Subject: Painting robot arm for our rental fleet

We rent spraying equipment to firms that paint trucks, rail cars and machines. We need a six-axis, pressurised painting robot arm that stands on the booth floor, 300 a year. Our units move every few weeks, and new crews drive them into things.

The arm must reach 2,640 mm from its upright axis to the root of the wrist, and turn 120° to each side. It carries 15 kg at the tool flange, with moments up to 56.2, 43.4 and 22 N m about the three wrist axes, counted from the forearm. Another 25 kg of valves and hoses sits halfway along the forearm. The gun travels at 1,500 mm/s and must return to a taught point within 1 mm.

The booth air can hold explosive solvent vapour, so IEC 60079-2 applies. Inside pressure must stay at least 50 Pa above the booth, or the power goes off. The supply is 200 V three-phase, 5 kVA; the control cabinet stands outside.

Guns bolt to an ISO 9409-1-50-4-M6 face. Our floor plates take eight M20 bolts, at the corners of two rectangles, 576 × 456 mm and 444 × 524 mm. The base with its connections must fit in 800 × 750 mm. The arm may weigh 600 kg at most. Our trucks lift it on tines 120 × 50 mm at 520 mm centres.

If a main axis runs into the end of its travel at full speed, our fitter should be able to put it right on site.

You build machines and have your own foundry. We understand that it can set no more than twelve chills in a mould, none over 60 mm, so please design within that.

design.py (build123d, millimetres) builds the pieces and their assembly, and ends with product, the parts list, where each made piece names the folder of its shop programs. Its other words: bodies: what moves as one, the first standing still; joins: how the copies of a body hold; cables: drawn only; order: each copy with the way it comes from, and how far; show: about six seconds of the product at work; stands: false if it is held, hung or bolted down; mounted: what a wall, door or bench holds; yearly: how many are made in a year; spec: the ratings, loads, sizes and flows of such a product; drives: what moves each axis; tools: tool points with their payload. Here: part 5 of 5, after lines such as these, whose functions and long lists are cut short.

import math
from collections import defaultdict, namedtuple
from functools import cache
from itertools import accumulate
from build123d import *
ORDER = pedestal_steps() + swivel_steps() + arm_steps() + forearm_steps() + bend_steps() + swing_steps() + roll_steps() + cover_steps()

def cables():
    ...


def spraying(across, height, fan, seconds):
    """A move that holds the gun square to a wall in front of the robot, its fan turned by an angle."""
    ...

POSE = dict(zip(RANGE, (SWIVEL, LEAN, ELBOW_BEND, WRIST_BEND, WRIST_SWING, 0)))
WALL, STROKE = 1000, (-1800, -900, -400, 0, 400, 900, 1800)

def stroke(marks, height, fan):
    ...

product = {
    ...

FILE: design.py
    # The cabinet (5 kVA) stands outside the booth with the amplifiers, the stop button's contactors, the purge controller and the safety barriers.
    # 200 V three-phase, from amplifiers 1 to 6, through gland 1 and plug 1: an orange cable to each motor, with its earth core.
    #   Motor 1: 12 A, 36 A peak, 2.5 mm2. Motor 2: 21 A, 63 A peak, 4 mm2. Motor 3: 11 A, 33 A peak, 2.5 mm2. These take 12 of the plug's 13 contacts of 73 A.
    #   Motors 4 to 6: 4 A, 12 A peak, 0.75 mm2, on 12 of its 36 contacts of 22 A.
    # 24 V, 4 A, from the cabinet's six brake outputs: one pair in each orange cable, and 12 contacts. The stop button cuts both these rails, and the brakes close.
    # 24 V, 10 mA, from the cabinet's six thermal inputs: a second pair in each orange cable, to the motor's protector, and 12 contacts.
    # 5 V, 0.75 A, from the cabinet, through gland 2, plug 2 and the grey trunk to the encoder board: a grey cable to each encoder, with its serial pair.
    #   The encoders count their turns with gears, so the robot holds no battery.
    # All of these stay off, in all poles, until the flow switch has proved the purge, and go off again when the pressure is lost. Only the next stays live:
    # 8 V, 3 mA, Ex ia, from two barriers, through gland 3 in blue cables of their own: the pressure switch, and the flow switch in the exhaust.
    # Earth, 4 mm2, from plug 1's last contact of 73 A: a green wire to the pedestal, and from there to the entry plate, and through the joints to the shoulder, the lower arm and the elbow.
    #   The booth's bonding conductor goes to the terminal on the pedestal's foot.
    #   The wrist holds nothing electric; its static charge drains through the reducers' bearings, which have conductive grease.
    # Purge air runs in the white pipe to the elbow, and sweeps back through arm, conduits, shoulder and pedestal to the flow switch and the exhaust valve.
    # The two thick black cables are those conduits, hollow antistatic hoses round the others; the thin one is reducer 1's drain hose; and the pipe ends open
    "cables": cables(),
    "order": ORDER,
    "show": [spraying(STROKE[0], 1550, 0, 0.8), *stroke(STROKE, 1550, 0), spraying(STROKE[-1], 1250, 180, 0.5), *stroke(STROKE[::-1], 1250, 180), {"move": dict.fromkeys(POSE, 0), "seconds": 0.8}],
    "stands": False,
    "mounted": ["Pedestal-1"],
    "spec": {"grams": 540000, "volts": 200, "watts": 5000, "mates": [["Tool flange-1", "PCD 50"]],
             "loads": [{"on": "Forearm tube-1", "newtons": 250}, {"on": "Tool flange-1", "newtons": 150},
                       *({"joint": joint, "newton_metres": moment} for joint, moment in (("wrist bend", 56.2), ("wrist swing", 43.4), ("flange roll", 22)))]},
}
